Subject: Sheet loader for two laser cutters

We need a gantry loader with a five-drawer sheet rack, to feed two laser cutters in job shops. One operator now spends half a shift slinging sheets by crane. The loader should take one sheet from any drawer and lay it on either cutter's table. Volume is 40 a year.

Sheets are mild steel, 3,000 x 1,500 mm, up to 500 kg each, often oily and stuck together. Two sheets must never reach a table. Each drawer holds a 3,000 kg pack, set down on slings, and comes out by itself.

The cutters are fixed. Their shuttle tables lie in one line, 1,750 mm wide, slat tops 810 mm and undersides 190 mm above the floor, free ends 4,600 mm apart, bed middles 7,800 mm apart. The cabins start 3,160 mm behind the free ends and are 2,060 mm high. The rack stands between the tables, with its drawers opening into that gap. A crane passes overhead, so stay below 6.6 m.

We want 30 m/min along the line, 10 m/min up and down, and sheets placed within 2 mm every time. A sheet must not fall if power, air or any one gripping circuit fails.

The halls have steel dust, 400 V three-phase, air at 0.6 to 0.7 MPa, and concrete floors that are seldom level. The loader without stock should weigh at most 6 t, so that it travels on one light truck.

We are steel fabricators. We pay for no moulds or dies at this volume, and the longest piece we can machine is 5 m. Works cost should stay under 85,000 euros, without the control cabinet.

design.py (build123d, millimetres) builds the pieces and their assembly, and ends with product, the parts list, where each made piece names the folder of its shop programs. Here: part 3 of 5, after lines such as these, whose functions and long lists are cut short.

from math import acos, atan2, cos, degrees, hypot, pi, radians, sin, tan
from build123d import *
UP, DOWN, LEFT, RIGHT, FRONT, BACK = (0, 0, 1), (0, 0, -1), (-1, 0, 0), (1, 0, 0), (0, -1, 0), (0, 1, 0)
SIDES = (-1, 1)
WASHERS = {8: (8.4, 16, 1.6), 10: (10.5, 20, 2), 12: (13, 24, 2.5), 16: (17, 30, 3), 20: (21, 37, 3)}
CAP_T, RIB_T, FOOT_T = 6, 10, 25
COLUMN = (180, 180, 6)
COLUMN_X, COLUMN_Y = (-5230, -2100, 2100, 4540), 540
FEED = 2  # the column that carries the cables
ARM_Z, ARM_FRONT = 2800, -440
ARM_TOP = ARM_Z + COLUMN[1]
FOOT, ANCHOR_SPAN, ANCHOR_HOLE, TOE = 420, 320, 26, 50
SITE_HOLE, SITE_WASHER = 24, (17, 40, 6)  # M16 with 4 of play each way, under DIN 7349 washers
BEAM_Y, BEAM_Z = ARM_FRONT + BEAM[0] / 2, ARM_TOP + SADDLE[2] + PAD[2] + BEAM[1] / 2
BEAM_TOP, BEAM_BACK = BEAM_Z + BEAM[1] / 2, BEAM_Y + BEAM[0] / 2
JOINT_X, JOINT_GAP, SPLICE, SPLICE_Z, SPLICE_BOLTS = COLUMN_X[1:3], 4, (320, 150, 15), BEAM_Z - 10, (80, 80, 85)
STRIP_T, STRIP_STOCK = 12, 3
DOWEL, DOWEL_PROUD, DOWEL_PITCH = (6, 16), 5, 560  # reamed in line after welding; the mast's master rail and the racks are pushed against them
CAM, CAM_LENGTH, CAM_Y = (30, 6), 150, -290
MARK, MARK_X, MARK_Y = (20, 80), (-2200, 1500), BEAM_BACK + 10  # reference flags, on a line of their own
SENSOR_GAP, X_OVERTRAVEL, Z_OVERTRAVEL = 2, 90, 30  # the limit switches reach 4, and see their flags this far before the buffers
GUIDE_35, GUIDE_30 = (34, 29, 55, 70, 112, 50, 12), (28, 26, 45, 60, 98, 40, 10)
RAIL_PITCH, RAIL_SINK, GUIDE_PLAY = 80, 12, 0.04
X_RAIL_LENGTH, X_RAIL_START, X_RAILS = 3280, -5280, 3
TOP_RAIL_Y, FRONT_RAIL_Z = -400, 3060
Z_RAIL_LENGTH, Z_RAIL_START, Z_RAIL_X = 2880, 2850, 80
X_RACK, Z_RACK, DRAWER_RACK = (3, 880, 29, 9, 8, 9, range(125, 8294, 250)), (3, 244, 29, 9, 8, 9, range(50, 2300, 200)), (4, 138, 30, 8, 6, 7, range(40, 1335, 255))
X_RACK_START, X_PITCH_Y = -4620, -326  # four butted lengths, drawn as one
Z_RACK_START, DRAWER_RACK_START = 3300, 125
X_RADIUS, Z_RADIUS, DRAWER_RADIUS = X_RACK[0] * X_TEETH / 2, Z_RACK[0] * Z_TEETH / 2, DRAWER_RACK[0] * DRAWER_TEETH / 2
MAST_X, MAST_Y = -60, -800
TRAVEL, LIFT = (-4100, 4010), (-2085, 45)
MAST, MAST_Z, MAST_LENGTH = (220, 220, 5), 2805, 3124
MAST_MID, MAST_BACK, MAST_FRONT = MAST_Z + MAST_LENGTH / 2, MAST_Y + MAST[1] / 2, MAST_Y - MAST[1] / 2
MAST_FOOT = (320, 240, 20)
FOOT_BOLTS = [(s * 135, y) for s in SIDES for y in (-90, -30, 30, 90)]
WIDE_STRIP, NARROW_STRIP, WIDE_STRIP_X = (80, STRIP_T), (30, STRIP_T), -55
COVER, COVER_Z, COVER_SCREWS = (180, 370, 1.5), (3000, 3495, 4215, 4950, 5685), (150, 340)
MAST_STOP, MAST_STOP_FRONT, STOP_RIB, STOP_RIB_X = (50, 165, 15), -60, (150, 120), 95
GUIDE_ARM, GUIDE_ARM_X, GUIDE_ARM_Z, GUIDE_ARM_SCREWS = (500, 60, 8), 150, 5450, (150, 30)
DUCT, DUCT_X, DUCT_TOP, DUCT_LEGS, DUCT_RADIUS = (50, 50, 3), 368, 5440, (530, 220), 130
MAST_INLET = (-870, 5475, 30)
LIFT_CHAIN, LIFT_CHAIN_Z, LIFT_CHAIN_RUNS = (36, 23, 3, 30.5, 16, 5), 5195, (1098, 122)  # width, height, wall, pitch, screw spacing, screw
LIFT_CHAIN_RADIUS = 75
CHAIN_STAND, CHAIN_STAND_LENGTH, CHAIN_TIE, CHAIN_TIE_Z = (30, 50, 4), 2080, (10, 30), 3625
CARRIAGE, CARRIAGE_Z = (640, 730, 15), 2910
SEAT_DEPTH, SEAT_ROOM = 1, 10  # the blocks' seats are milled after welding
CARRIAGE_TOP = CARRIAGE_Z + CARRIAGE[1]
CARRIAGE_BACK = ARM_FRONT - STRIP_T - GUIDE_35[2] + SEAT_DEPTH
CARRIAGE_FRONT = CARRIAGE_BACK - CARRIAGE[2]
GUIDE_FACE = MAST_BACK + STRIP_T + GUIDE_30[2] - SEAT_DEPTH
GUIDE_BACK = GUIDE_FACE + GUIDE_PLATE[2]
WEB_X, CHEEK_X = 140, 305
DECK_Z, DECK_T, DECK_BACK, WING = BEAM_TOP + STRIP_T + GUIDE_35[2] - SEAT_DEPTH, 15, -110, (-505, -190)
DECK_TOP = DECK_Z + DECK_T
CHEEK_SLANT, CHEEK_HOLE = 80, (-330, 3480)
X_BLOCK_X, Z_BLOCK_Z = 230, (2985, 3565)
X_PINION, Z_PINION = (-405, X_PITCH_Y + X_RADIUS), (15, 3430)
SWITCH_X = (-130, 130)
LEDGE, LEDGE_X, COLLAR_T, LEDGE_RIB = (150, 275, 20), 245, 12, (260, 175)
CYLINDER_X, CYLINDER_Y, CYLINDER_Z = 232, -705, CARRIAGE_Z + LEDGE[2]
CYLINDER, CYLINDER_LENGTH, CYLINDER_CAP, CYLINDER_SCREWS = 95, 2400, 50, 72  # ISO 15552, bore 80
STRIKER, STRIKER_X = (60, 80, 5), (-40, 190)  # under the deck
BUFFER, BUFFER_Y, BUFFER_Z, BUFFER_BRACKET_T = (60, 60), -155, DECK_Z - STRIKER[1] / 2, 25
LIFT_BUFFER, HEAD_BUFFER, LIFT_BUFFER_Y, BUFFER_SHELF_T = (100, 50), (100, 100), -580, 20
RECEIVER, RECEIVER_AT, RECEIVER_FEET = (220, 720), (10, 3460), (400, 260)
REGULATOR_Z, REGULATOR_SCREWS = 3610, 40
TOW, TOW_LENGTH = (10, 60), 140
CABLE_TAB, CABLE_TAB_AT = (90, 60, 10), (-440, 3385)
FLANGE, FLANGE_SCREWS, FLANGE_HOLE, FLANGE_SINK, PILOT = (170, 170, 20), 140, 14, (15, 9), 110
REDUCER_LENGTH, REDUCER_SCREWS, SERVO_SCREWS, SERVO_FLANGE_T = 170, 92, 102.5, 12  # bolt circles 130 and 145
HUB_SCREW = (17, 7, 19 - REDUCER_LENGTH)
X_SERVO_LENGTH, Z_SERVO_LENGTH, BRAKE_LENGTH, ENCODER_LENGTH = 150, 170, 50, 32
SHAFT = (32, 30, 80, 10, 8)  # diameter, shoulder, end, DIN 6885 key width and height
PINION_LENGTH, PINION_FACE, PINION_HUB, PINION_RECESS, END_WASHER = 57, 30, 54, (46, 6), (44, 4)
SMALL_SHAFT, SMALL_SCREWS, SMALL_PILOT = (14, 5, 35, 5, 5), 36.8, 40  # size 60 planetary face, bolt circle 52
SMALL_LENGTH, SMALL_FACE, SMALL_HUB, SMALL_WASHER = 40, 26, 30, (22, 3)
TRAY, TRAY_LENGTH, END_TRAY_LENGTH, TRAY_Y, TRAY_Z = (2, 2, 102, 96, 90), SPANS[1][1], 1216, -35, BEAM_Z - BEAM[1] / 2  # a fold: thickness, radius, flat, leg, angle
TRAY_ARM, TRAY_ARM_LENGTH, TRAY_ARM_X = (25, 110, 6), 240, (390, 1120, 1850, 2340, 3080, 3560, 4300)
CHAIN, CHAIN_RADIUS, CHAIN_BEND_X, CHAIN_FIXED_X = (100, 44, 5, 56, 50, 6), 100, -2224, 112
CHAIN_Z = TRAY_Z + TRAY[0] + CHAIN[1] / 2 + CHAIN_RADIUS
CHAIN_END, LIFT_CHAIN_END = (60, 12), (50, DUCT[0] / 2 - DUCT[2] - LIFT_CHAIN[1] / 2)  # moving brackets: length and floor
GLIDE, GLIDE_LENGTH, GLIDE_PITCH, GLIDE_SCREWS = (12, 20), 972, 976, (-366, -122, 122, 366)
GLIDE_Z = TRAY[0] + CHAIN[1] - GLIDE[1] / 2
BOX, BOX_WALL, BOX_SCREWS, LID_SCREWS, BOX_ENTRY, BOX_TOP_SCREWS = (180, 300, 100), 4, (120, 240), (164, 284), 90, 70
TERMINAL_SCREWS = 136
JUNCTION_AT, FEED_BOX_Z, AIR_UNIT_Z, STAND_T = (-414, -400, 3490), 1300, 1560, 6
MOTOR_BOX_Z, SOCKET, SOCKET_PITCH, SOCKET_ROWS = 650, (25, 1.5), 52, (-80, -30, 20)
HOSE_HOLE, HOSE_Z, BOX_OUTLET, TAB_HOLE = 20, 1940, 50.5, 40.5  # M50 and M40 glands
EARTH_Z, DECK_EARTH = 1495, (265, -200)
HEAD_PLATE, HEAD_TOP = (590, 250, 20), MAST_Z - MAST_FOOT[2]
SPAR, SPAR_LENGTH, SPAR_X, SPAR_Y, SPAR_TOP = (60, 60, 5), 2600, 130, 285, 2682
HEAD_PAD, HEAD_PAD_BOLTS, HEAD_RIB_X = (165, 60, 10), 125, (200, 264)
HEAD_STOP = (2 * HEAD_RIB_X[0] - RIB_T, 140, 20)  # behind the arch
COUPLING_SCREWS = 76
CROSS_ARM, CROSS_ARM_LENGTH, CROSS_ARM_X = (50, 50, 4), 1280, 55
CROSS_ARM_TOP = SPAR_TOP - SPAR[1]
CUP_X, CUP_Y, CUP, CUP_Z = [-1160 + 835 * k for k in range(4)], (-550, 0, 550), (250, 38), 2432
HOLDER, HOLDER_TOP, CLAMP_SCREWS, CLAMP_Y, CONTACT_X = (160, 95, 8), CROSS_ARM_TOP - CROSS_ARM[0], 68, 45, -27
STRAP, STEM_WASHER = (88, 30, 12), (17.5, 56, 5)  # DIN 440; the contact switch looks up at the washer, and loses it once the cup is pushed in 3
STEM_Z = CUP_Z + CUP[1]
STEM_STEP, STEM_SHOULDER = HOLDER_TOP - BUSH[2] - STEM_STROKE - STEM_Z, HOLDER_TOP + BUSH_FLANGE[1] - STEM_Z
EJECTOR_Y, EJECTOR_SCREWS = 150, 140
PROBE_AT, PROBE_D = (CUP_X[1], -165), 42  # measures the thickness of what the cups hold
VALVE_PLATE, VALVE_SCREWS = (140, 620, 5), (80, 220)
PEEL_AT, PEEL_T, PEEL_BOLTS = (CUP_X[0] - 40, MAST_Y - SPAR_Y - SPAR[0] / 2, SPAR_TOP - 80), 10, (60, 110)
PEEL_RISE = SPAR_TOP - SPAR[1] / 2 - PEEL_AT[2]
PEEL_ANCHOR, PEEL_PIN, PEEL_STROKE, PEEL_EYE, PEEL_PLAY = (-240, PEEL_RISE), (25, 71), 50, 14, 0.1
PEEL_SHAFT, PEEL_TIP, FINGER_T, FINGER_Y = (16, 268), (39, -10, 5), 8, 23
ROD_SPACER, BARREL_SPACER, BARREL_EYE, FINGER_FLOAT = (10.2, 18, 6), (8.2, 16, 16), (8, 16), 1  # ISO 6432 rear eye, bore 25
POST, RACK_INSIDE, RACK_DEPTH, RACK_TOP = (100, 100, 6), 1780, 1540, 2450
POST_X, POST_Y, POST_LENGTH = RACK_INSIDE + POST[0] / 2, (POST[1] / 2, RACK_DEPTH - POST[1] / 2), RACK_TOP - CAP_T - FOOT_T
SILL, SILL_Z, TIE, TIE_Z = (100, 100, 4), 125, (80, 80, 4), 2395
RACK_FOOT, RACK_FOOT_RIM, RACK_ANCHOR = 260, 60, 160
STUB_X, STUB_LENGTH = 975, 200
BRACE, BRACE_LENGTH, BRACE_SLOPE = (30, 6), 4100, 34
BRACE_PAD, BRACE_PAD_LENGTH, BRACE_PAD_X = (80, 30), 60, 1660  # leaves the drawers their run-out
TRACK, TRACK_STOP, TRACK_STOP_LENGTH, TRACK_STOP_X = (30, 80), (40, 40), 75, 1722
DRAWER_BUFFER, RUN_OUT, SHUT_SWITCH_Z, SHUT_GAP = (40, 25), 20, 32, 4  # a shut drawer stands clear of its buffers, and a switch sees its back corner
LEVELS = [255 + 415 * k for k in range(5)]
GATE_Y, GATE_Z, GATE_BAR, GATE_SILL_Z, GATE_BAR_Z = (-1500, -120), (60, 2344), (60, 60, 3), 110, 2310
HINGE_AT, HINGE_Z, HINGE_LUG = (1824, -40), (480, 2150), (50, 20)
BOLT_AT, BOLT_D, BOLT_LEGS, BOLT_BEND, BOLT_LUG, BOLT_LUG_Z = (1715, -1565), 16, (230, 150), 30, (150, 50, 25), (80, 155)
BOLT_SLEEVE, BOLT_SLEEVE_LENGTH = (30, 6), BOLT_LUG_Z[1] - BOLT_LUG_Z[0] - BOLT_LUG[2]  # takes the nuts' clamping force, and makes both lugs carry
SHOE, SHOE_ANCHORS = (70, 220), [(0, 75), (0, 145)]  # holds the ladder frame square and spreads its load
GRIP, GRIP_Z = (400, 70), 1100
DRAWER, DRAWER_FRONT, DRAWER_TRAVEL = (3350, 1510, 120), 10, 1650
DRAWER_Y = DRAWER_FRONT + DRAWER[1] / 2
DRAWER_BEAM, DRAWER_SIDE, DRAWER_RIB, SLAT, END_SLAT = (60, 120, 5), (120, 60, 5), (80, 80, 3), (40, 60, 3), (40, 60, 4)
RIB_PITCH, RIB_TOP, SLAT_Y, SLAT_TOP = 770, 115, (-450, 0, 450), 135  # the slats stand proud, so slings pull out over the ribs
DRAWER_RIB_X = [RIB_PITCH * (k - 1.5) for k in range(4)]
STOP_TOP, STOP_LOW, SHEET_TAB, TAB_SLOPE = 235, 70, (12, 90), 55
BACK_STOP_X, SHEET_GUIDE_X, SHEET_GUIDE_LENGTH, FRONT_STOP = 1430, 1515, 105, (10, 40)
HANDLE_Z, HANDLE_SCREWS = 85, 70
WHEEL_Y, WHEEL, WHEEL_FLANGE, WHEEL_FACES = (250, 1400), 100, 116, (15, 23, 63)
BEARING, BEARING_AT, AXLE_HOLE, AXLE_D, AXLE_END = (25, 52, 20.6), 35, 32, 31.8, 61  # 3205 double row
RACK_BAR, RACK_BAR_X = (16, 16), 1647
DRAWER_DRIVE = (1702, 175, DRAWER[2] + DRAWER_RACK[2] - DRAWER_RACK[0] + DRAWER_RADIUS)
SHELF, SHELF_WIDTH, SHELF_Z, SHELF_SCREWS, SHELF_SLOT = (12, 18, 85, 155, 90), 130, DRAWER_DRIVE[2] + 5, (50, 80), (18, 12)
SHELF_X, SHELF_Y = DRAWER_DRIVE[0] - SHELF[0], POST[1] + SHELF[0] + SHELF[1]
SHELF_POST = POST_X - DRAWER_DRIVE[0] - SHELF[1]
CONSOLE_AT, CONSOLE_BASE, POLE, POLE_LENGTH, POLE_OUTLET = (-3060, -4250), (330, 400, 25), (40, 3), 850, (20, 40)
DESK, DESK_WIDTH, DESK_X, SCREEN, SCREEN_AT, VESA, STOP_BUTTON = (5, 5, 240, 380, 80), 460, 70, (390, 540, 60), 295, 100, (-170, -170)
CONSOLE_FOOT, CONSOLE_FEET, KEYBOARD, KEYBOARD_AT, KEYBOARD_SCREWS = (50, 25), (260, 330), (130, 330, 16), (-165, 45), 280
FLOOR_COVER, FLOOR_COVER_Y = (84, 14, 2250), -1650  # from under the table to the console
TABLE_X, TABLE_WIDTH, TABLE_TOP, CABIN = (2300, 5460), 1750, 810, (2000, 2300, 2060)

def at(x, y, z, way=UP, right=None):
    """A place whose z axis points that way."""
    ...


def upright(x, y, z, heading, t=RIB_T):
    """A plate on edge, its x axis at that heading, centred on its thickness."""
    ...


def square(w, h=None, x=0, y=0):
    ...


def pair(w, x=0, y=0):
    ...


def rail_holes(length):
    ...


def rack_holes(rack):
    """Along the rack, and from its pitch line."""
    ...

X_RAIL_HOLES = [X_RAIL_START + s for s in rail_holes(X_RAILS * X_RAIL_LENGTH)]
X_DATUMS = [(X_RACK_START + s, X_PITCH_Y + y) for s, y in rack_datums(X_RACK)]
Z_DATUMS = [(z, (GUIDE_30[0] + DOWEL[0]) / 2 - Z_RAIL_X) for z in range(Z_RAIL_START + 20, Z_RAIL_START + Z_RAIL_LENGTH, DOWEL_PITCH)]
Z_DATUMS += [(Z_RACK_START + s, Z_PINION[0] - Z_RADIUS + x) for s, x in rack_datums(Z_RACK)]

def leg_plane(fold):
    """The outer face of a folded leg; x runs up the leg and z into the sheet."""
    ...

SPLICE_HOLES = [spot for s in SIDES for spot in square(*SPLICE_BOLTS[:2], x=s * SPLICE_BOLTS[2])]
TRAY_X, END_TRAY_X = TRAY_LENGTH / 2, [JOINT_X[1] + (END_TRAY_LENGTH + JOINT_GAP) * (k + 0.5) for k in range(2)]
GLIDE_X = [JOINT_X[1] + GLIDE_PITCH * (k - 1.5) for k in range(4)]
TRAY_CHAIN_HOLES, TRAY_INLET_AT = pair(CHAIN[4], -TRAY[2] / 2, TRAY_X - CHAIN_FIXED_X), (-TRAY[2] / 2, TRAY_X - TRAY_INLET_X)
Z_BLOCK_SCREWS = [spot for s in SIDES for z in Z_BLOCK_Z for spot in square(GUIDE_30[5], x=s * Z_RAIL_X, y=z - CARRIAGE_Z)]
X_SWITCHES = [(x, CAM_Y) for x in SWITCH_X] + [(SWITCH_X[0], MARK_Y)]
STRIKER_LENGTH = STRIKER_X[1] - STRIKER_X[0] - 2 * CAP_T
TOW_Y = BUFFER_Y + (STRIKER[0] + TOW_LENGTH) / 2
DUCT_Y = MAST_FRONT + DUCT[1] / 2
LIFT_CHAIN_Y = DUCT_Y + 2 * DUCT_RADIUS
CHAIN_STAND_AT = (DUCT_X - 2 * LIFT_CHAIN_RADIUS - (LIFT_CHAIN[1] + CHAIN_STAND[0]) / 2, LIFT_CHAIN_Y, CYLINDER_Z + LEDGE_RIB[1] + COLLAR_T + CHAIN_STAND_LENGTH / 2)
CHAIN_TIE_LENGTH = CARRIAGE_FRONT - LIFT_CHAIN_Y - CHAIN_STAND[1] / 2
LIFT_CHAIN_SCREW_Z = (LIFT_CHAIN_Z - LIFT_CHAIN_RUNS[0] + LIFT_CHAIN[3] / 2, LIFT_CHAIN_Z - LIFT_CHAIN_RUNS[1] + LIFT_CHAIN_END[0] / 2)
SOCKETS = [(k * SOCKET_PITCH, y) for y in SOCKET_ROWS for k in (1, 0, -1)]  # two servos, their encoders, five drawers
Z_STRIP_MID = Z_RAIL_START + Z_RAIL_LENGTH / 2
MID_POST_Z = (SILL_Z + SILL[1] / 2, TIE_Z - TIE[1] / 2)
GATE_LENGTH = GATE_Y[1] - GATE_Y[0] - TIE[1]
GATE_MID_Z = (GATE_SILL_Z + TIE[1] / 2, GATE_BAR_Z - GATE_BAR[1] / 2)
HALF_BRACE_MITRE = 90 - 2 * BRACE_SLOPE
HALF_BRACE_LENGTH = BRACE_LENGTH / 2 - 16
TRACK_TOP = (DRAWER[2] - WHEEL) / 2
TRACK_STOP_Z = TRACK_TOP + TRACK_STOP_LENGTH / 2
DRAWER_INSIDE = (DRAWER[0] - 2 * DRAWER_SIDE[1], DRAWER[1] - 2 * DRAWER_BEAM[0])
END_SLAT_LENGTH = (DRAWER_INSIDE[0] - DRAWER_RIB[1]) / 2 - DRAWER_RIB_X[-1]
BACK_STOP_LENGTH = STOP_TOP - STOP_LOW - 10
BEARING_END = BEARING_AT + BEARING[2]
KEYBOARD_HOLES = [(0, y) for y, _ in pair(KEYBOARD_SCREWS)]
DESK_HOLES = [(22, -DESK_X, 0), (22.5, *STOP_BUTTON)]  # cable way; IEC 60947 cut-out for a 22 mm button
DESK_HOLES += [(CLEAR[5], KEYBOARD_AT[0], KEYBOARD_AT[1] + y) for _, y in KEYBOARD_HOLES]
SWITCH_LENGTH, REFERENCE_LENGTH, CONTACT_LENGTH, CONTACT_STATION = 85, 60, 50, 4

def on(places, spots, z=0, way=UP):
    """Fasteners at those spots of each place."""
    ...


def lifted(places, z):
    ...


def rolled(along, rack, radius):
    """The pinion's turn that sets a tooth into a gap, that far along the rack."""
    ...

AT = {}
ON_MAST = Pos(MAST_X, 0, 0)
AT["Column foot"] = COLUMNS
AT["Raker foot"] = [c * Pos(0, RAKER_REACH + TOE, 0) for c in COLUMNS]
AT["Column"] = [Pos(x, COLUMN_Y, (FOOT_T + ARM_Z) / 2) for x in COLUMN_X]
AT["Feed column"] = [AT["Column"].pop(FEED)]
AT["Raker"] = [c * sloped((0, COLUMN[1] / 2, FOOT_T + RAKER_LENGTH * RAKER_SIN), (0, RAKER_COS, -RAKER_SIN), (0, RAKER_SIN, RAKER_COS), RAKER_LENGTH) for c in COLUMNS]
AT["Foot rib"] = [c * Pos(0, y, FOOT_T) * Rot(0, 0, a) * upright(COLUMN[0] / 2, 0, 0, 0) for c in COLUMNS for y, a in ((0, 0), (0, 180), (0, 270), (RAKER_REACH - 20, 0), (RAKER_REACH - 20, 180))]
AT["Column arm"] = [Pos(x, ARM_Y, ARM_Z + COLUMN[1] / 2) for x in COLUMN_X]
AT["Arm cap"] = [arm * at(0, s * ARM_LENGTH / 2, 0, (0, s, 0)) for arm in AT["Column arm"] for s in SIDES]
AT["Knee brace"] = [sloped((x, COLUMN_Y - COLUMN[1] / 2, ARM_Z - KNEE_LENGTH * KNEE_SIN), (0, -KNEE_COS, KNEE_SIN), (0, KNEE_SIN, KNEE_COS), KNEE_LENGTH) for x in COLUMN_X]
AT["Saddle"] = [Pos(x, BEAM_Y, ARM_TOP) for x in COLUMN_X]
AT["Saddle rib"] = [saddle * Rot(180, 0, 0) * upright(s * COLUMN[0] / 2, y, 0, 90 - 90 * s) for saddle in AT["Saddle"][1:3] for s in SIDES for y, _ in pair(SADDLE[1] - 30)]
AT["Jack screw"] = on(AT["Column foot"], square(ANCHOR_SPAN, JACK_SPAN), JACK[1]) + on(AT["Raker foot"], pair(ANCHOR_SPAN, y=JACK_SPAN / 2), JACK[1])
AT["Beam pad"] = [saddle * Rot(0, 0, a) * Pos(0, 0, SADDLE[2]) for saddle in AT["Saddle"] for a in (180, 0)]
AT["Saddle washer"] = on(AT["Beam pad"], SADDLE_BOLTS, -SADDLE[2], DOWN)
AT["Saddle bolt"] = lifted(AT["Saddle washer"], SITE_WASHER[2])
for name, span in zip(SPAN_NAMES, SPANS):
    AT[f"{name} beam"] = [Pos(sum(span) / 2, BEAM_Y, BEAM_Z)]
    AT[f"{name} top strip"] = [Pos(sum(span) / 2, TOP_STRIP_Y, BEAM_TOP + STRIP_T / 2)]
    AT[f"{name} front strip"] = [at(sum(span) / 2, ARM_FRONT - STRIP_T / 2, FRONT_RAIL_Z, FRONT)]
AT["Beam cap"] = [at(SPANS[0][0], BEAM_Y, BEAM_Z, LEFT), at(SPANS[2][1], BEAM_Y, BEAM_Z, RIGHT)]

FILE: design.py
AT["Splice plate"] = [at(x, BEAM_BACK, SPLICE_Z, BACK) for x in JOINT_X]
AT["Saddle washer"] += on(AT["Splice plate"], SPLICE_HOLES, SPLICE[2])
AT["Splice bolt"] = on(AT["Splice plate"], SPLICE_HOLES, SPLICE[2] + SITE_WASHER[2])
AT["Dowel"] = [Pos(x, y, BEAM_TOP + STRIP_T + DOWEL_PROUD - DOWEL[1]) for x, y in X_DATUMS]
BUFFER_SEATS = [MAST_X + end + x + s * BUFFER[1] for end, x, s in zip(TRAVEL, STRIKER_X, SIDES)]
AT["Buffer bracket"] = [upright(x + s * BUFFER_BRACKET_T / 2, BEAM_BACK, BEAM_Z, 90, BUFFER_BRACKET_T) for x, s in zip(BUFFER_SEATS, SIDES)]
AT["Buffer rib"] = [at(x + s * BUFFER_BRACKET_T, BEAM_BACK, BEAM_Z + 80, (0, 0, s), (s, 0, 0)) * Pos(0, 0, -RIB_T / 2) for x, s in zip(BUFFER_SEATS, SIDES)]
AT["Travel buffer"] = [at(x, BUFFER_Y, BUFFER_Z, (-s, 0, 0)) for x, s in zip(BUFFER_SEATS, SIDES)]
FLAG_X = [MAST_X + end + x + s * (CAM_LENGTH / 2 - X_OVERTRAVEL) for end, x, s in zip(TRAVEL, SWITCH_X, SIDES)]
AT["Switch flag"] = [Pos(x, CAM_Y, BEAM_TOP + CAM[1] / 2) for x in FLAG_X]
AT["Switch flag"] += [at(MAST_X + Z_PINION[0] + 5, MAST_BACK + CAM[1] / 2, Z_BLOCK_Z[1] - end - s * (CAM_LENGTH / 2 - Z_OVERTRAVEL), BACK, UP) for end, s in zip(LIFT, SIDES)]
AT["Reference flag"] = [Pos(x, MARK_Y, BEAM_TOP) for x in MARK_X]
X_GUIDES = [Pos(0, TOP_RAIL_Y, BEAM_TOP + STRIP_T), at(0, ARM_FRONT - STRIP_T, FRONT_RAIL_Z, FRONT)]
AT["Travel rail"] = [guide * Pos(X_RAIL_START + k * X_RAIL_LENGTH, 0, 0) for guide in X_GUIDES for k in range(X_RAILS)]
AT["Travel rail screw"] = on(X_GUIDES, [(x, 0) for x in X_RAIL_HOLES], GUIDE_35[1] - RAIL_SINK)
AT["Travel block"] = on(X_GUIDES, pair(2 * X_BLOCK_X, MAST_X))
AT["Travel block screw"] = on(AT["Travel block"], square(GUIDE_35[5]), GUIDE_35[2] + DECK_T - SEAT_DEPTH)
AT["Travel rack"] = [Pos(X_RACK_START, X_PITCH_Y, BEAM_TOP + STRIP_T)]
AT["Travel rack screw"] = on(AT["Travel rack"], rack_holes(X_RACK), X_RACK[2] - X_RACK[5])
TRAY_PLACES = {"End tray": sorted(s * x for s in SIDES for x in END_TRAY_X), "Chain tray": [-TRAY_X], "Feed tray": [TRAY_X]}
for name, middles in TRAY_PLACES.items():
    AT[name] = [Pos(x, TRAY_Y + TRAY[2] / 2, TRAY_Z) * Rot(0, 0, 90) for x in middles]
AT["Tray arm"] = [upright(s * x, BEAM_BACK, TRAY_Z, 90, TRAY_ARM[2]) for s in SIDES for x in TRAY_ARM_X]
AT["Tray grommet"] = on(AT["Feed tray"], [TRAY_INLET_AT])
AT["Glide bar"] = [Pos(x, TRAY_Y, TRAY_Z + GLIDE_Z) * Rot(0, 0, a) * Pos(0, (TRAY[2] - GLIDE[0]) / 2 + TRAY[1], 0) for x in GLIDE_X for a in (0, 180)]
AT["Tray screw"] = [bar * at(x, GLIDE[0] / 2 + TRAY[0], 0, BACK) for bar in AT["Glide bar"] for x in GLIDE_SCREWS]
AT["Drag chain"] = [Pos(CHAIN_BEND_X, TRAY_Y, CHAIN_Z)]
AT["Chain screw"] = on(AT["Feed tray"], TRAY_CHAIN_HOLES, TRAY[0] + CHAIN[2])
AT["Chain nut"] = on(AT["Feed tray"], TRAY_CHAIN_HOLES, 0, DOWN)
AT["Chain end"] = [Pos(MAST_X, TRAY_Y, CHAIN_Z + CHAIN_RADIUS)]
TOW_Z = CHAIN_Z + CHAIN_RADIUS + CHAIN[1] / 2 + CHAIN_END[1]
AT["Tow screw"] = [Pos(MAST_X, y, TOW_Z + TOW[0]) for y, _ in pair(CHAIN[4], TRAY_Y)]

AT["Carriage plate"] = [at(MAST_X, CARRIAGE_BACK, CARRIAGE_Z, FRONT)]
AT["Guide plate"] = [at(MAST_X, GUIDE_BACK, CARRIAGE_Z, FRONT)]
AT["Carriage web"] = [ON_MAST * upright(s * WEB_X, GUIDE_BACK, CARRIAGE_Z + 10, 90) for s in SIDES]
AT["Deck"] = [Pos(MAST_X, CARRIAGE_BACK, DECK_Z)]
AT["Cheek"] = [ON_MAST * upright(s * CHEEK_X, CARRIAGE_BACK, DECK_TOP, 90) for s in SIDES]
for name, z, t in (("Cylinder ledge", CARRIAGE_Z, LEDGE[2]), ("Cylinder steady", CYLINDER_Z + LEDGE_RIB[1], COLLAR_T)):
    AT[name] = [ON_MAST * at(s * LEDGE_X, CARRIAGE_FRONT - LEDGE[1] / 2, z + t / 2, (0, 0, s), (s, 0, 0)) * Pos(0, 0, -t / 2) for s in SIDES]
AT["Ledge rib"] = [ON_MAST * upright(s * CHEEK_X, CARRIAGE_FRONT, CYLINDER_Z, 270) for s in SIDES]
AT["Striker"] = [Pos(MAST_X + sum(STRIKER_X) / 2, BUFFER_Y, BUFFER_Z)]
AT["Striker cap"] = [AT["Striker"][0] * at(s * STRIKER_LENGTH / 2, 0, 0, (s, 0, 0)) for s in SIDES]
AT["Tow arm"] = [Pos(MAST_X, TOW_Y, TOW_Z + TOW[0] / 2)]
AT["Chain stand"] = [ON_MAST * Pos(*CHAIN_STAND_AT)]
AT["Chain tie"] = [Pos(MAST_X + CHAIN_STAND_AT[0], CARRIAGE_FRONT - CHAIN_TIE_LENGTH / 2, CHAIN_TIE_Z)]
AT["Lift chain"] = [at(MAST_X + DUCT_X - LIFT_CHAIN_RADIUS, LIFT_CHAIN_Y, LIFT_CHAIN_Z, RIGHT, DOWN)]
AT["Stand screw"] = [at(MAST_X + CHAIN_STAND_AT[0] + CHAIN_STAND[0] / 2 + LIFT_CHAIN[2], y, LIFT_CHAIN_SCREW_Z[0], RIGHT) for y, _ in pair(LIFT_CHAIN[4], LIFT_CHAIN_Y)]
AT["Lift chain end"] = [at(MAST_X + DUCT_X, LIFT_CHAIN_Y, LIFT_CHAIN_SCREW_Z[1], RIGHT, DOWN)]
AT["Guide screw"] = on(AT["Lift chain end"], [(0, y) for y, _ in pair(LIFT_CHAIN[4])], DUCT[0] / 2)
AT["Cable tab"] = [Pos(MAST_X + CHEEK_X + RIB_T / 2, *CABLE_TAB_AT)]
AT["Buffer shelf"] = [Pos(MAST_X, LIFT_BUFFER_Y, z) for z in (CARRIAGE_Z, CARRIAGE_TOP - BUFFER_SHELF_T)]
AT["Lift buffer"], AT["Head buffer"] = [Pos(MAST_X, LIFT_BUFFER_Y, CARRIAGE_TOP)], [at(MAST_X, LIFT_BUFFER_Y, CARRIAGE_Z, DOWN)]
AT["Reference switch"] = [ON_MAST * Pos(*X_SWITCHES[2], BEAM_TOP + MARK[1] / 2 + SENSOR_GAP)]
AT["Limit switch"] = [Pos(MAST_X + x, CAM_Y, BEAM_TOP + CAM[1] + SENSOR_GAP) for x in SWITCH_X] + [at(MAST_X + Z_PINION[0], MAST_BACK + CAM[1] + SENSOR_GAP, Z_BLOCK_Z[1], BACK)]
AT["Switch nut"] = [at(MAST_X + x, y, DECK_Z, DOWN) for x, y in X_SWITCHES] + [at(MAST_X + Z_PINION[0], GUIDE_FACE, Z_BLOCK_Z[1], FRONT)]
Z_GUIDES = [at(MAST_X + s * Z_RAIL_X, MAST_BACK + STRIP_T, 0, BACK, UP) for s in SIDES]
AT["Lift block"] = on(Z_GUIDES, [(z, 0) for z in Z_BLOCK_Z])
AT["Lift block washer"] = on(AT["Guide plate"], Z_BLOCK_SCREWS, 0, DOWN)
AT["Lift block screw"] = lifted(AT["Lift block washer"], WASHERS[8][2])
AT["Balance cylinder"] = AT["Balance rod"] = [Pos(MAST_X + s * CYLINDER_X, CYLINDER_Y, CYLINDER_Z) for s in SIDES]
AT["Cylinder screw"] = on(AT["Balance cylinder"], square(CYLINDER_SCREWS), -LEDGE[2], DOWN)
AT["Rod coupling"] = lifted(AT["Balance rod"], HEAD_TOP - CYLINDER_Z)
AT["Rod nut"] = lifted(AT["Rod coupling"], 36)
AT["Coupling bolt"] = on(AT["Rod coupling"], pair(COUPLING_SCREWS), 15)
AT["Air receiver"] = [Pos(MAST_X, *RECEIVER_AT)]
AT["Receiver screw"] = on([Pos(MAST_X, RECEIVER_AT[0], DECK_TOP)], square(*RECEIVER_FEET), 5)
AT["Balance regulator"] = [at(MAST_X + CYLINDER_X, CARRIAGE_BACK, REGULATOR_Z, BACK, LEFT)]
AT["Air service unit"] = [at(COLUMN_X[FEED], COLUMN_Y + COLUMN[1] / 2, AIR_UNIT_Z, BACK, LEFT)]
AT["Regulator screw"] = on(AT["Balance regulator"] + AT["Air service unit"], pair(REGULATOR_SCREWS), 4)

JUNCTION, FEED_BOX = AT["Terminal box"] = [ON_MAST * at(*JUNCTION_AT, FRONT), at(COLUMN_X[FEED], COLUMN_Y + COLUMN[1] / 2, FEED_BOX_Z, BACK)]
AT["Box stand"] = lifted([JUNCTION], -STAND_T)
AT["Box screw"] = on(AT["Terminal box"], square(*BOX_SCREWS), BOX_WALL)
AT["Box lid"] = lifted(AT["Terminal box"], BOX[2])
AT["Lid screw"] = on(AT["Box lid"], square(*LID_SCREWS), BOX_WALL)
AT["Motor box"] = [Pos(0, 0, MOTOR_BOX_Z - FEED_BOX_Z) * FEED_BOX]
AT["Motor box screw"] = on(AT["Motor box"], square(*BOX_SCREWS), BOX_WALL)
AT["Socket plate"] = lifted(AT["Motor box"], BOX[2])
AT["Socket plate screw"] = on(AT["Socket plate"], square(*LID_SCREWS), BOX_WALL)
AT["Motor socket"], AT["Encoder socket"], AT["Drawer socket"] = (on(AT["Socket plate"], spots, BOX_WALL) for spots in (SOCKETS[:2], SOCKETS[2:4], SOCKETS[4:]))
AT["Remote IO"], AT["Terminal rail"] = lifted([JUNCTION], 12), lifted([FEED_BOX], 12)
AT["Terminal screw"] = on(AT["Remote IO"] + AT["Terminal rail"], pair(TERMINAL_SCREWS), 4)
AT["Lubricator"], AT["Supply socket"] = ([box * at(0, BOX[1] / 2, BOX[2] / 2, BACK)] for box in AT["Terminal box"])
AT["Plate grommet"] = on(AT["Terminal box"] + AT["Motor box"], [(0, -BOX_ENTRY)], -STAND_T) + on(AT["Cheek"], [(CHEEK_HOLE[0] - CARRIAGE_BACK, CHEEK_HOLE[1] - DECK_TOP)])
AT["Blind grommet"] = on([JUNCTION], [(BOX_WALL - BOX[0] / 2, BOX_ENTRY)], BOX[2] / 2, LEFT)
AT["Box gland"] = on([FEED_BOX] + AT["Motor box"], [(-BOX[0] / 2, BOX_ENTRY)], BOX[2] / 2, LEFT)
AT["Box gland nut"] = on(AT["Box gland"], [(0, 0)], -BOX_WALL, DOWN)
AT["Arm grommet"] = [Pos(COLUMN_X[FEED], COLUMN_Y, ARM_TOP - COLUMN[2])]
AT["Hose grommet"] = [at(COLUMN_X[FEED], COLUMN_Y + COLUMN[1] / 2 - COLUMN[2], HOSE_Z, BACK)]
AT["Tab gland nut"] = [at(MAST_X + DUCT_X, *CABLE_TAB_AT, DOWN)]
AT["Tab gland"] = on(AT["Tab gland nut"], [(0, 0)], -CABLE_TAB[2], DOWN)
AT["Earth lug"] = [at(COLUMN_X[FEED], COLUMN_Y + COLUMN[1] / 2, EARTH_Z, BACK, LEFT), at(POST_X, POST[1], EARTH_Z, BACK), ON_MAST * at(*DECK_EARTH, DECK_TOP, UP, LEFT)]
AT["Earth screw"] = lifted(AT["Earth lug"], 1)
AT["Mast grommet"] = [at(MAST_X + MAST[0] / 2 - MAST[2], *MAST_INLET[:2], RIGHT)]
AT["Box top screw"] = on(AT["Lubricator"] + AT["Supply socket"], pair(BOX_TOP_SCREWS), -BOX_WALL, DOWN)

X_DRIVE = ON_MAST * at(*X_PINION, DECK_TOP + FLANGE[2], DOWN, LEFT)
Z_DRIVE = ON_MAST * at(Z_PINION[0], GUIDE_BACK + FLANGE[2], Z_PINION[1], FRONT)
X_ALONG = MAST_X + X_PINION[0] - X_RACK_START
X_OUTPUT = X_DRIVE * Rot(0, 0, rolled(X_ALONG, X_RACK, X_RADIUS) - 90)
Z_OUTPUT = Z_DRIVE * Rot(0, 0, rolled(Z_PINION[1] - Z_RACK_START, Z_RACK, Z_RADIUS) + 180)
for name, drive, output, length in (("Travel", X_DRIVE, X_OUTPUT, X_SERVO_LENGTH), ("Lift", Z_DRIVE, Z_OUTPUT, Z_SERVO_LENGTH)):
    AT[f"{name} reducer"] = AT[f"{name} reducer input"] = [drive]
    AT[f"{name} reducer output"] = [output]
    AT[f"{name} pinion"] = lifted([output], SHAFT[1])
    AT[f"{name} stator"] = AT[f"{name} rotor"] = lifted([drive], -REDUCER_LENGTH)
    AT[f"{name} brake"] = lifted(AT[f"{name} stator"], -length)
    AT[f"{name} encoder"] = lifted(AT[f"{name} brake"], -BRAKE_LENGTH)
AT["Drive flange"] = [X_DRIVE, Z_DRIVE]
AT["Hub screw"] = [drive * at(*HUB_SCREW, BACK) for drive in AT["Drive flange"]]
AT["Reducer screw"] = on(AT["Drive flange"], square(REDUCER_SCREWS), FLANGE[2] - FLANGE_SINK[1])
AT["Servo screw"] = on(AT["Drive flange"], square(SERVO_SCREWS), -REDUCER_LENGTH - SERVO_FLANGE_T, DOWN)
AT["Flange washer"] = on(AT["Drive flange"], square(FLANGE_SCREWS), 0, DOWN)
AT["Flange screw"] = lifted(AT["Flange washer"], WASHERS[12][2])
AT["Pinion key"] = [X_OUTPUT, Z_OUTPUT]
AT["End washer"] = lifted(AT["Pinion key"], SHAFT[1] + PINION_LENGTH - PINION_RECESS[1])
AT["End bolt"] = lifted(AT["End washer"], END_WASHER[1])

MAST_AXIS = Pos(MAST_X, MAST_Y, 0)
AT["Mast"], AT["Mast foot"], AT["Mast cap"] = (lifted([MAST_AXIS], z) for z in (MAST_MID, HEAD_TOP, MAST_Z + MAST_LENGTH))
AT["Wide mast strip"], AT["Narrow mast strip"] = ([at(MAST_X + x, MAST_BACK + STRIP_T / 2, Z_STRIP_MID, BACK, UP)] for x in (WIDE_STRIP_X, Z_RAIL_X))
AT["Mast stop"] = lifted([MAST_AXIS], CARRIAGE_TOP + LIFT_BUFFER[1] - LIFT[0])
AT["Stop rib"] = [AT["Mast stop"][0] * upright(s * STOP_RIB_X, MAST[1] / 2, MAST_STOP[2], 90) for s in SIDES]
AT["Mast dowel"] = [at(MAST_X + x, MAST_BACK + STRIP_T + DOWEL_PROUD - DOWEL[1], z, BACK) for z, x in Z_DATUMS]
AT["Lift rail"] = on(Z_GUIDES, [(Z_RAIL_START, 0)])
AT["Lift rail screw"] = on(AT["Lift rail"], [(s, 0) for s in rail_holes(Z_RAIL_LENGTH)], GUIDE_30[1] - RAIL_SINK)
AT["Lift rack"] = [at(MAST_X + Z_PINION[0] - Z_RADIUS, MAST_BACK + STRIP_T, Z_RACK_START, BACK, UP)]
AT["Lift rack screw"] = on(AT["Lift rack"], rack_holes(Z_RACK), Z_RACK[2] - Z_RACK[5])
AT["Mast cover"] = [at(MAST_X, MAST_FRONT, z, FRONT) for z in COVER_Z]
AT["Cover screw"] = on(AT["Mast cover"], square(*COVER_SCREWS), COVER[2])
AT["Guide arm"] = [at(MAST_X, MAST_FRONT, GUIDE_ARM_Z, FRONT)]
AT["Guide arm screw"] = on(AT["Guide arm"], square(*GUIDE_ARM_SCREWS), GUIDE_ARM[2])
AT["Cable guide"] = [Pos(MAST_X + DUCT_X, DUCT_Y, DUCT_TOP)]

AT["Head plate"] = lifted([MAST_AXIS], HEAD_TOP - HEAD_PLATE[2])
AT["Foot washer"] = on(AT["Mast foot"], FOOT_BOLTS, MAST_FOOT[2])
AT["Foot bolt"] = lifted(AT["Foot washer"], WASHERS[16][2])
AT["Head arch"] = [MAST_AXIS * upright(0, s * (HEAD_PLATE[1] + RIB_T) / 2, SPAR_TOP, 0) for s in SIDES]
AT["Head rib"] = [MAST_AXIS * upright(s * x, 0, SPAR_TOP + HEAD_PAD[2], 90) for s in SIDES for x in HEAD_RIB_X]
AT["Head pad"] = on([MAST_AXIS], square(2 * CYLINDER_X, 2 * SPAR_Y), SPAR_TOP)
AT["Head stop"] = on([MAST_AXIS], [(0, (HEAD_PLATE[1] + HEAD_STOP[1]) / 2 + RIB_T)], CARRIAGE_Z - HEAD_BUFFER[1] - LIFT[1] - HEAD_STOP[2])
AT["Spar"] = [Pos(SPAR_X, MAST_Y + s * SPAR_Y, SPAR_TOP - SPAR[1] / 2) for s in SIDES]
AT["Spar cap"] = [spar * at(s * SPAR_LENGTH / 2, 0, 0, (s, 0, 0)) for spar in AT["Spar"] for s in SIDES]
AT["Cross arm"] = [Pos(x + CROSS_ARM_X, MAST_Y, CROSS_ARM_TOP - CROSS_ARM[0] / 2) for x in CUP_X]
AT["Cross arm cap"] = [arm * at(0, s * CROSS_ARM_LENGTH / 2, 0, (0, s, 0)) for arm in AT["Cross arm"] for s in SIDES]
AT["Spar bolt"] = on(AT["Head pad"], pair(HEAD_PAD_BOLTS), HEAD_PAD[2])
AT["Spar nut"] = on(AT["Head pad"], pair(HEAD_PAD_BOLTS), -SPAR[1], DOWN)
AT["Valve plate"], AT["Valve terminal"] = lifted([MAST_AXIS], CROSS_ARM_TOP - VALVE_PLATE[2]), lifted([MAST_AXIS], CROSS_ARM_TOP)
AT["Valve screw"] = on(AT["Valve terminal"], square(*VALVE_SCREWS), 5)
AT["Ejector"] = on(AT["Cross arm"], [(0, EJECTOR_Y)], CROSS_ARM[0] / 2)
AT["Ejector screw"] = on(AT["Ejector"], [(0, y) for y, _ in pair(EJECTOR_SCREWS)], 5)
CUPS = [Pos(x, MAST_Y + y, 0) for x in CUP_X for y in CUP_Y]
STATIONS = CUPS + [Pos(PROBE_AT[0], MAST_Y + PROBE_AT[1], 0)]
AT["Suction cup"], AT["Sheet probe"] = lifted(CUPS, CUP_Z), lifted(STATIONS[-1:], CUP_Z)
for name, z in (("Cup stem", STEM_Z), ("Stem spring", STEM_Z), ("Cup holder", HOLDER_TOP - HOLDER[2]), ("Stem bush", HOLDER_TOP), ("Stem washer", STEM_Z + STEM_SHOULDER)):
    AT[name] = lifted(STATIONS, z)
AT["Stem nut"] = lifted(AT["Stem washer"], STEM_WASHER[2])
AT["Cup valve"] = lifted(AT["Stem nut"][:-1], 8)
AT["Holder strap"] = on(STATIONS, [(CROSS_ARM_X, CLAMP_Y)], CROSS_ARM_TOP)
AT["Strap screw"] = on(AT["Holder strap"], pair(CLAMP_SCREWS), STRAP[2])
AT["Cup valve"] = [valve * Rot(0, 0, -90 if k % 3 < 2 else 90) for k, valve in enumerate(AT["Cup valve"])]
AT["Contact switch"] = on([STATIONS[CONTACT_STATION]], [(CONTACT_X, 0)], STEM_Z + STEM_SHOULDER - SENSOR_GAP, DOWN)
AT["Contact switch nut"] = on([STATIONS[CONTACT_STATION]], [(CONTACT_X, 0)], HOLDER_TOP)
PEELER = at(*PEEL_AT, FRONT)
AT["Peeler arm"] = [PEELER]
AT["Peeler bolt"] = on([PEELER], [(x, PEEL_RISE) for x in PEEL_BOLTS], PEEL_T)
AT["Peeler nut"] = on([PEELER], [(x, PEEL_RISE) for x in PEEL_BOLTS], -SPAR[0], DOWN)
AT["Spar sleeve"] = lifted(AT["Spar nut"] + AT["Peeler nut"], -SPAR[0] / 2)
AT["Peeler crank"] = lifted([PEELER], PEEL_T + FINGER_FLOAT)
AT["Peeler shaft"] = lifted(AT["Peeler crank"], PEEL_SHAFT[1] / 2)
AT["Peeler lug"] = lifted(AT["Peeler crank"], PEEL_SHAFT[1] + FINGER_FLOAT)
AT["Finger pivot"] = [AT["Peeler shaft"][0] * at(0, 0, s * PEEL_SHAFT[1] / 2, (0, 0, s)) for s in SIDES]
AT["Peeler finger"] = [PEELER * Pos(0, 0, PEEL_AT[1] - MAST_Y - CUP_Y[0] + s * FINGER_Y - FINGER_T / 2) for s in SIDES]
AT["Rod spacer"] = AT["Rod pivot"] = on(AT["Peeler crank"], [PEEL_PIN], PEEL_T)
AT["Barrel spacer"] = AT["Barrel pivot"] = on([PEELER], [PEEL_ANCHOR], PEEL_T)
PEEL_HEADING = degrees(atan2(PEEL_PIN[1] - PEEL_ANCHOR[1], PEEL_PIN[0] - PEEL_ANCHOR[0]))
AT["Peeler cylinder"] = AT["Peeler rod"] = [AT["Barrel pivot"][0] * Pos(0, 0, BARREL_SPACER[2] + BARREL_EYE[1] / 2 + PEEL_PLAY) * Rot(0, 0, PEEL_HEADING)]

CORNERS = [(s * POST_X, y) for s in SIDES for y in POST_Y]
AT["Rack foot"] = [Pos(x, y, 0) * Rot(0, 0, a) for (x, y), a in zip(CORNERS, (0, 270, 90, 180))]
AT["Rack post"] = [Pos(x, y, FOOT_T + POST_LENGTH / 2) for x, y in CORNERS]
AT["Drive post"] = [AT["Rack post"].pop(2)]
AT["Sill stub"] = [Pos(s * STUB_X, -STUB_LENGTH / 2, SILL_Z) for s in SIDES]
AT["Post cap"] = [Pos(x, y, RACK_TOP - CAP_T) for x, y in CORNERS] + [at(s * STUB_X, -STUB_LENGTH, SILL_Z, FRONT) for s in SIDES]
TIE_X = RACK_INSIDE + TIE[0] / 2
AT["Side sill"] = [Pos(s * POST_X, RACK_DEPTH / 2, SILL_Z) for s in SIDES]
AT["Side tie"] = [Pos(s * TIE_X, RACK_DEPTH / 2, TIE_Z) for s in SIDES]
AT["Middle post"] = [Pos(s * TIE_X, RACK_DEPTH / 2, sum(MID_POST_Z) / 2) for s in SIDES]
AT["Long sill"] = [Pos(0, y, SILL_Z) for y in POST_Y]
AT["Long tie"] = [Pos(0, y, TIE_Z) for y in (TIE[0] / 2, RACK_DEPTH - TIE[0] / 2)]
CROSSING = Pos(0, RACK_DEPTH + BRACE_PAD[1] + BRACE[1] / 2, (SILL_Z + TIE_Z) / 2)
AT["Brace pad"] = [Pos(s * BRACE_PAD_X, RACK_DEPTH + BRACE_PAD[1] / 2, z) for z in (SILL_Z, TIE_Z) for s in SIDES]
AT["Long brace"] = [CROSSING * Rot(0, 90 - BRACE_SLOPE, 0)]
AT["Half brace"] = [CROSSING * Rot(0, a + BRACE_SLOPE, 0) * Pos(0, 0, HALF_BRACE_LENGTH / 2 + BRACE[0] / 2 / cos(radians(HALF_BRACE_MITRE))) * Rot(0, 0, 180) for a in (-90, 90)]
STOP_GAP = (WHEEL + TRACK_STOP[1]) / 2 + DRAWER_BUFFER[1]
AT["Track"] = [Pos(s * (RACK_INSIDE - TRACK[1] / 2), y, level + TRACK_TOP - TRACK[0] / 2) for y in (RACK_DEPTH / 2, -1 - RACK_DEPTH / 2) for s in SIDES for level in LEVELS]
REAR_STOP_Y, FRONT_STOP_Y = WHEEL_Y[1] + RUN_OUT + STOP_GAP, WHEEL_Y[0] - DRAWER_TRAVEL - STOP_GAP
TRACK_STOPS = [Pos(s * TRACK_STOP_X, y, level + TRACK_STOP_Z) * Rot(0, 0, a) for y, a in ((REAR_STOP_Y, 180), (FRONT_STOP_Y, 0)) for s in SIDES for level in LEVELS]
AT["Track stop"], AT["Switch stop"] = TRACK_STOPS[:5] + TRACK_STOPS[10:], TRACK_STOPS[5:10]
AT["Drawer buffer"] = on(TRACK_STOPS, [(0, TRACK_STOP[1] / 2)], DRAWER[2] / 2 - TRACK_STOP_Z, BACK)
AT["Drawer switch"] = [at(DRAWER[0] / 2 + SHUT_GAP, REAR_STOP_Y, level + SHUT_SWITCH_Z, RIGHT) for level in LEVELS]
AT["Drawer switch nut"] = [at(TRACK_STOP_X + TRACK_STOP[0] / 2, REAR_STOP_Y, level + SHUT_SWITCH_Z, RIGHT) for level in LEVELS]
BAR_X, GATE_MID = RACK_INSIDE + GATE_BAR[0] / 2, sum(GATE_Y) / 2
AT["Ladder post"] = [Pos(s * TIE_X, y, sum(GATE_Z) / 2) for s in SIDES for y in GATE_Y]
AT["Ladder cap"] = [Pos(s * TIE_X, y, GATE_Z[1]) for s in SIDES for y in GATE_Y]
AT["Ladder sill"] = [Pos(s * TIE_X, GATE_MID, GATE_SILL_Z) for s in SIDES]
AT["Ladder top"] = [Pos(s * BAR_X, GATE_MID, GATE_BAR_Z) for s in SIDES]
AT["Ladder stile"] = [Pos(s * BAR_X, GATE_MID, sum(GATE_MID_Z) / 2) for s in SIDES]
AT["Ladder rib"] = [Pos(s * BAR_X, GATE_MID + e * GATE_LENGTH / 2, GATE_MID_Z[1]) * Rot(0, 180, 0) * upright(0, 0, 0, -90 * e) for s in SIDES for e in SIDES]
AT["Ladder web"] = [upright(s * TIE_X, GATE_MID + GATE_LENGTH / 2, GATE_MID_Z[0], 270) for s in SIDES]
AT["Ladder handle"] = [at(s * (TIE_X + 15), GATE_MID - GATE_LENGTH / 2, GRIP_Z - GRIP[0] / 2, BACK, UP) for s in SIDES]
HINGES = [Pos(s * HINGE_AT[0], HINGE_AT[1], z) for s in SIDES for z in HINGE_Z]
AT["Frame lug"] = lifted(HINGES, -HINGE_LUG[1]) + [hinge * Rot(0, 0, 180) for hinge in HINGES]
AT["Lug bolt"] = lifted(HINGES, HINGE_LUG[1])
AT["Lug nut"] = on(HINGES, [(0, 0)], -HINGE_LUG[1], DOWN)
AT["Floor pin"] = [Pos(s * BOLT_AT[0], BOLT_AT[1], 0) * Rot(0, 0, 90 + 90 * s) for s in SIDES]
AT["Floor pin lug"] = [rod * Rot(0, 0, 180) * Pos(0, 0, z) for rod in AT["Floor pin"] for z in BOLT_LUG_Z]
AT["Floor pin sleeve"] = lifted(AT["Floor pin"], BOLT_LUG_Z[1] - BOLT_SLEEVE_LENGTH / 2)
AT["Floor pin nut"] = [rod * at(0, 0, z, way) for rod in AT["Floor pin"] for z, way in ((FOOT_T, UP), (FOOT_T + 14.8, UP), (BOLT_LUG_Z[0], DOWN), (BOLT_LUG_Z[1] + BOLT_LUG[2], UP))]  # a locked pair on the shoe, and two that level the tracks
AT["Pin shoe"] = [Pos(s * BOLT_AT[0], BOLT_AT[1], 0) for s in SIDES]
AT["Anchor washer"] = on(AT["Rack foot"], [(RACK_ANCHOR, RACK_ANCHOR)], FOOT_T) + on(AT["Pin shoe"], SHOE_ANCHORS, FOOT_T)
AT["Anchor washer"] += on(AT["Column foot"], square(ANCHOR_SPAN), FOOT_T) + on(AT["Raker foot"], pair(ANCHOR_SPAN, y=ANCHOR_SPAN / 2), FOOT_T)
AT["Anchor nut"] = lifted(AT["Anchor washer"], WASHERS[20][2])
AT["Anchor"] = lifted(AT["Anchor washer"], 60 - FOOT_T)  # the length bonded into the floor is left off

DRAWERS = [Pos(0, DRAWER_Y, level) for level in LEVELS]
BEAM_OFFSET = (DRAWER[1] - DRAWER_BEAM[0]) / 2
AT["Drawer front"], AT["Drawer back"] = (on(DRAWERS, [(0, s * BEAM_OFFSET)], DRAWER[2] / 2) for s in SIDES)
AT["Drawer cap"] = [d * at(s * (DRAWER[0] / 2 - CAP_T), e * BEAM_OFFSET, DRAWER[2] / 2, (s, 0, 0)) for d in DRAWERS for s in SIDES for e in SIDES]
AT["Drawer side"] = on(DRAWERS, pair(DRAWER[0] - DRAWER_SIDE[1]), DRAWER[2] / 2)
AT["Rack bar"] = on(DRAWERS, [(RACK_BAR_X, 0)], DRAWER[2] + RACK_BAR[0] / 2)
AT["Drawer rib"] = on(DRAWERS, [(x, 0) for x in DRAWER_RIB_X], RIB_TOP - DRAWER_RIB[0] / 2)
AT["Drawer slat"] = on(DRAWERS, [(k * RIB_PITCH, y) for k in (-1, 0, 1) for y in SLAT_Y], SLAT_TOP - SLAT[1] / 2)
AT["End slat"] = on(DRAWERS, [(s * (DRAWER_INSIDE[0] - END_SLAT_LENGTH) / 2, y) for s in SIDES for y in SLAT_Y], SLAT_TOP - SLAT[1] / 2)
AT["Sheet stop"] = [d * Pos(s * BACK_STOP_X, (DRAWER[1] + SHEET_TAB[0]) / 2, STOP_LOW + BACK_STOP_LENGTH / 2) * Rot(0, 0, 90) for d in DRAWERS for s in SIDES]
AT["Front stop"] = [d * upright(s * BACK_STOP_X, -DRAWER[1] / 2, 0, 270) for d in DRAWERS for s in SIDES]
GUIDE_FEET = [((SHEET_TAB[1] - DRAWER[1]) / 2, DRAWER[2]), (SLAT_Y[2], SLAT_TOP)]  # on the front beam, and on the last slat
AT["Sheet guide"] = [d * Pos(s * (SHEET_GUIDE_X + SHEET_TAB[0] / 2), y, z + SHEET_GUIDE_LENGTH / 2) * Rot(0, 0, 90 - 90 * s) for d in DRAWERS for s in SIDES for y, z in GUIDE_FEET]
AT["Drawer handle"] = [at(0, DRAWER_FRONT, level + HANDLE_Z, FRONT) for level in LEVELS]
AT["Handle screw"] = on(AT["Drawer handle"], pair(HANDLE_SCREWS), 5)
AT["Wheel"] = AT["Wheel axle"] = [at(s * DRAWER[0] / 2, y, level + DRAWER[2] / 2, (s, 0, 0)) for level in LEVELS for s in SIDES for y in WHEEL_Y]

AT["Bearing inner ring"] = AT["Bearing outer ring"] = lifted(AT["Wheel"], BEARING_AT)
AT["Shaft circlip"] = AT["Bore circlip"] = lifted(AT["Wheel"], BEARING_END)
AT["Drawer rack"] = [at(RACK_BAR_X + RACK_BAR[1] / 2, DRAWER_RACK_START, level + DRAWER_DRIVE[2] - DRAWER_RADIUS, RIGHT) for level in LEVELS]
AT["Drawer rack screw"] = on(AT["Drawer rack"], rack_holes(DRAWER_RACK), DRAWER_RACK[2] - DRAWER_RACK[5])
AT["Motor shelf"] = [at(SHELF_X, SHELF_Y, level + SHELF_Z, RIGHT, FRONT) for level in LEVELS]
AT["Shelf washer"] = on([shelf * leg_plane(SHELF) for shelf in AT["Motor shelf"]], square(*SHELF_SCREWS, x=SHELF_POST), SHELF[0])
AT["Shelf screw"] = lifted(AT["Shelf washer"], WASHERS[10][2])
AT["Drawer motor"] = [Pos(0, 0, level) * at(*DRAWER_DRIVE, LEFT, FRONT) for level in LEVELS]
AT["Drawer motor screw"] = on(AT["Drawer motor"], square(SMALL_SCREWS), SHELF[0])
AT["Drawer motor shaft"] = AT["Small key"] = [motor * Rot(0, 0, -90 + rolled(DRAWER_DRIVE[1] - DRAWER_RACK_START, DRAWER_RACK, DRAWER_RADIUS)) for motor in AT["Drawer motor"]]
AT["Drawer pinion"] = lifted(AT["Small key"], SMALL_SHAFT[1])
AT["Small end washer"] = lifted(AT["Drawer pinion"], SMALL_LENGTH)
AT["Small end screw"] = lifted(AT["Small end washer"], SMALL_WASHER[1])

AT["Console base"] = [Pos(*CONSOLE_AT, CONSOLE_FOOT[1])]
AT["Console foot"] = on(AT["Console base"], square(*CONSOLE_FEET), 0, DOWN)
AT["Console pole"] = lifted(AT["Console base"], CONSOLE_BASE[2] + POLE_LENGTH / 2)
AT["Console desk"] = on(AT["Console base"], [(DESK_X, 0)], CONSOLE_BASE[2] + POLE_LENGTH)
AT["Desk grommet"] = on(AT["Console desk"], [DESK_HOLES[0][1:]])
AT["Pole bush"] = on(AT["Console base"], [(0, POLE[0] / 2)], CONSOLE_BASE[2] + POLE_OUTLET[1], BACK)
AT["Touch screen"] = [AT["Console desk"][0] * leg_plane(DESK) * Pos(SCREEN_AT, 0, DESK[0])]
AT["Screen screw"] = on(AT["Touch screen"], square(VESA), -DESK[0], DOWN)
AT["Stop button"] = on(AT["Console desk"], [STOP_BUTTON], DESK[0])
AT["Button nut"] = on(AT["Console desk"], [STOP_BUTTON], 0, DOWN)
AT["Keyboard"] = on(AT["Console desk"], [KEYBOARD_AT], DESK[0])
AT["Keyboard screw"] = on(AT["Keyboard"], KEYBOARD_HOLES, -DESK[0], DOWN)
AT["Floor cover"] = [Pos(CONSOLE_AT[0], FLOOR_COVER_Y, 0)]
AT["Laser cutter"] = [Pos(s * TABLE_X[0], MAST_Y, 0) * Rot(0, 0, 90 - 90 * s) for s in SIDES]


# Names of copies, joins and the order of assembly

def every(*names):
    return [f"{name}-{k + 1}" for name in names for k in range(len(AT[name]))]


def share(k, parts, *names):
    """The copies that belong to the k-th of so many like sub-assemblies."""
    return [copy for name in names for copy in every(name)[k * len(AT[name]) // parts:(k + 1) * len(AT[name]) // parts]]


def place_of(copy):
    name, _, number = copy.rpartition("-")
    return AT[name][int(number) - 1]


def point(copy, x=0, y=0, z=0):
    return [round(v, 3) for v in (place_of(copy) * Pos(x, y, z)).position]


def axis_of(copy, way=UP):
    return [round(v, 6) + 0 for v in (place_of(copy) * Pos(*way)).position - place_of(copy).position]


JOINS = []


def put(copies, way=None, travel=120):
    return [{"put": copies, "from": list(way), "travel": travel} if way else {"put": copies}]


def fit(copies, travel=45):
    """Screws, nuts and rings go in along their own axes."""
    ways = dict.fromkeys(tuple(axis_of(copy)) for copy in copies)
    return [step for way in ways for step in put([copy for copy in copies if tuple(axis_of(copy)) == way], way, travel)]


def weld(copies, way, to, travel=120):
    """Each of the copies is welded to all of the others."""
    JOINS.extend([a, b, "weld"] for a in copies for b in to)
    return put(copies, way, travel)


def weld_each(copies, way, to, travel=120):
    """Each of the copies is welded to its own partner."""
    JOINS.extend([a, b, "weld"] for a, b in zip(copies, to, strict=True))
    return put(copies, way, travel)


def press(copies, into):
    JOINS.extend([copy, into, "press"] for copy in copies)
    return fit(copies)


def unit(name, steps, way, travel=200):
    return [{"group": name, "steps": steps}, *put([f"@{name}"], way, travel)]


def lowered(name, steps, rise, back):
    """A unit that is brought in level and then let down into its place."""
    return [{"group": name, "steps": steps}, {"put": [f"@{name}"], "path": [[0, 0, rise], [0, back, 0]]}]


# All welds are MAG fillets, made before painting; those of the spar sleeves are dressed flush.
# Screws in tapped holes get medium threadlocker, and the cup stems' threads get sealant.
# Anchor nuts stay loose until the beams lie in line. Then the saddles are shimmed and the feet grouted; shims and grout are left off
def rack_steps():
    posts, sills, ties = every("Rack post"), every("Long sill"), every("Long tie")
    posts.insert(2, "Drive post-1")
    steps = put(posts[:1])
    steps += weld(["Side sill-1", "Side tie-1"], BACK, posts[:1]) + weld(posts[1:2], BACK, ["Side sill-1", "Side tie-1"])
    steps += weld_each(sills + ties, RIGHT, 2 * posts[:2])
    steps += weld(posts[2:3], RIGHT, [sills[0], ties[0]]) + weld(posts[3:], RIGHT, [sills[1], ties[1]]) + weld(["Side sill-2", "Side tie-2"], RIGHT, posts[2:])
    steps += weld_each(every("Rack foot"), DOWN, posts) + weld_each(every("Post cap")[:4], UP, posts)
    for k, s in enumerate(SIDES):
        middle, tracks = share(k, 2, "Middle post"), share(k, 4, "Track")
        steps += weld(middle, (s, 0, 0), share(k, 2, "Side sill", "Side tie")) + weld(tracks, (-s, 0, 0), posts[2 * k:2 * k + 2] + middle)
        steps += weld_each(every("Switch stop") if k else share(0, 3, "Track stop"), UP, tracks) + weld(share(k, 4, "Frame lug"), FRONT, [posts[2 * k]])
    steps += weld(every("Sill stub"), FRONT, sills[:1]) + weld_each(every("Post cap")[4:], FRONT, every("Sill stub"))
    pads = every("Brace pad")
    steps += weld(pads[:2], BACK, sills[1:]) + weld(pads[2:], BACK, ties[1:]) + weld(every("Long brace"), BACK, pads[::3])
    return steps + weld(["Half brace-1"], BACK, ["Long brace-1", pads[2]]) + weld(["Half brace-2"], BACK, ["Long brace-1", pads[1]])
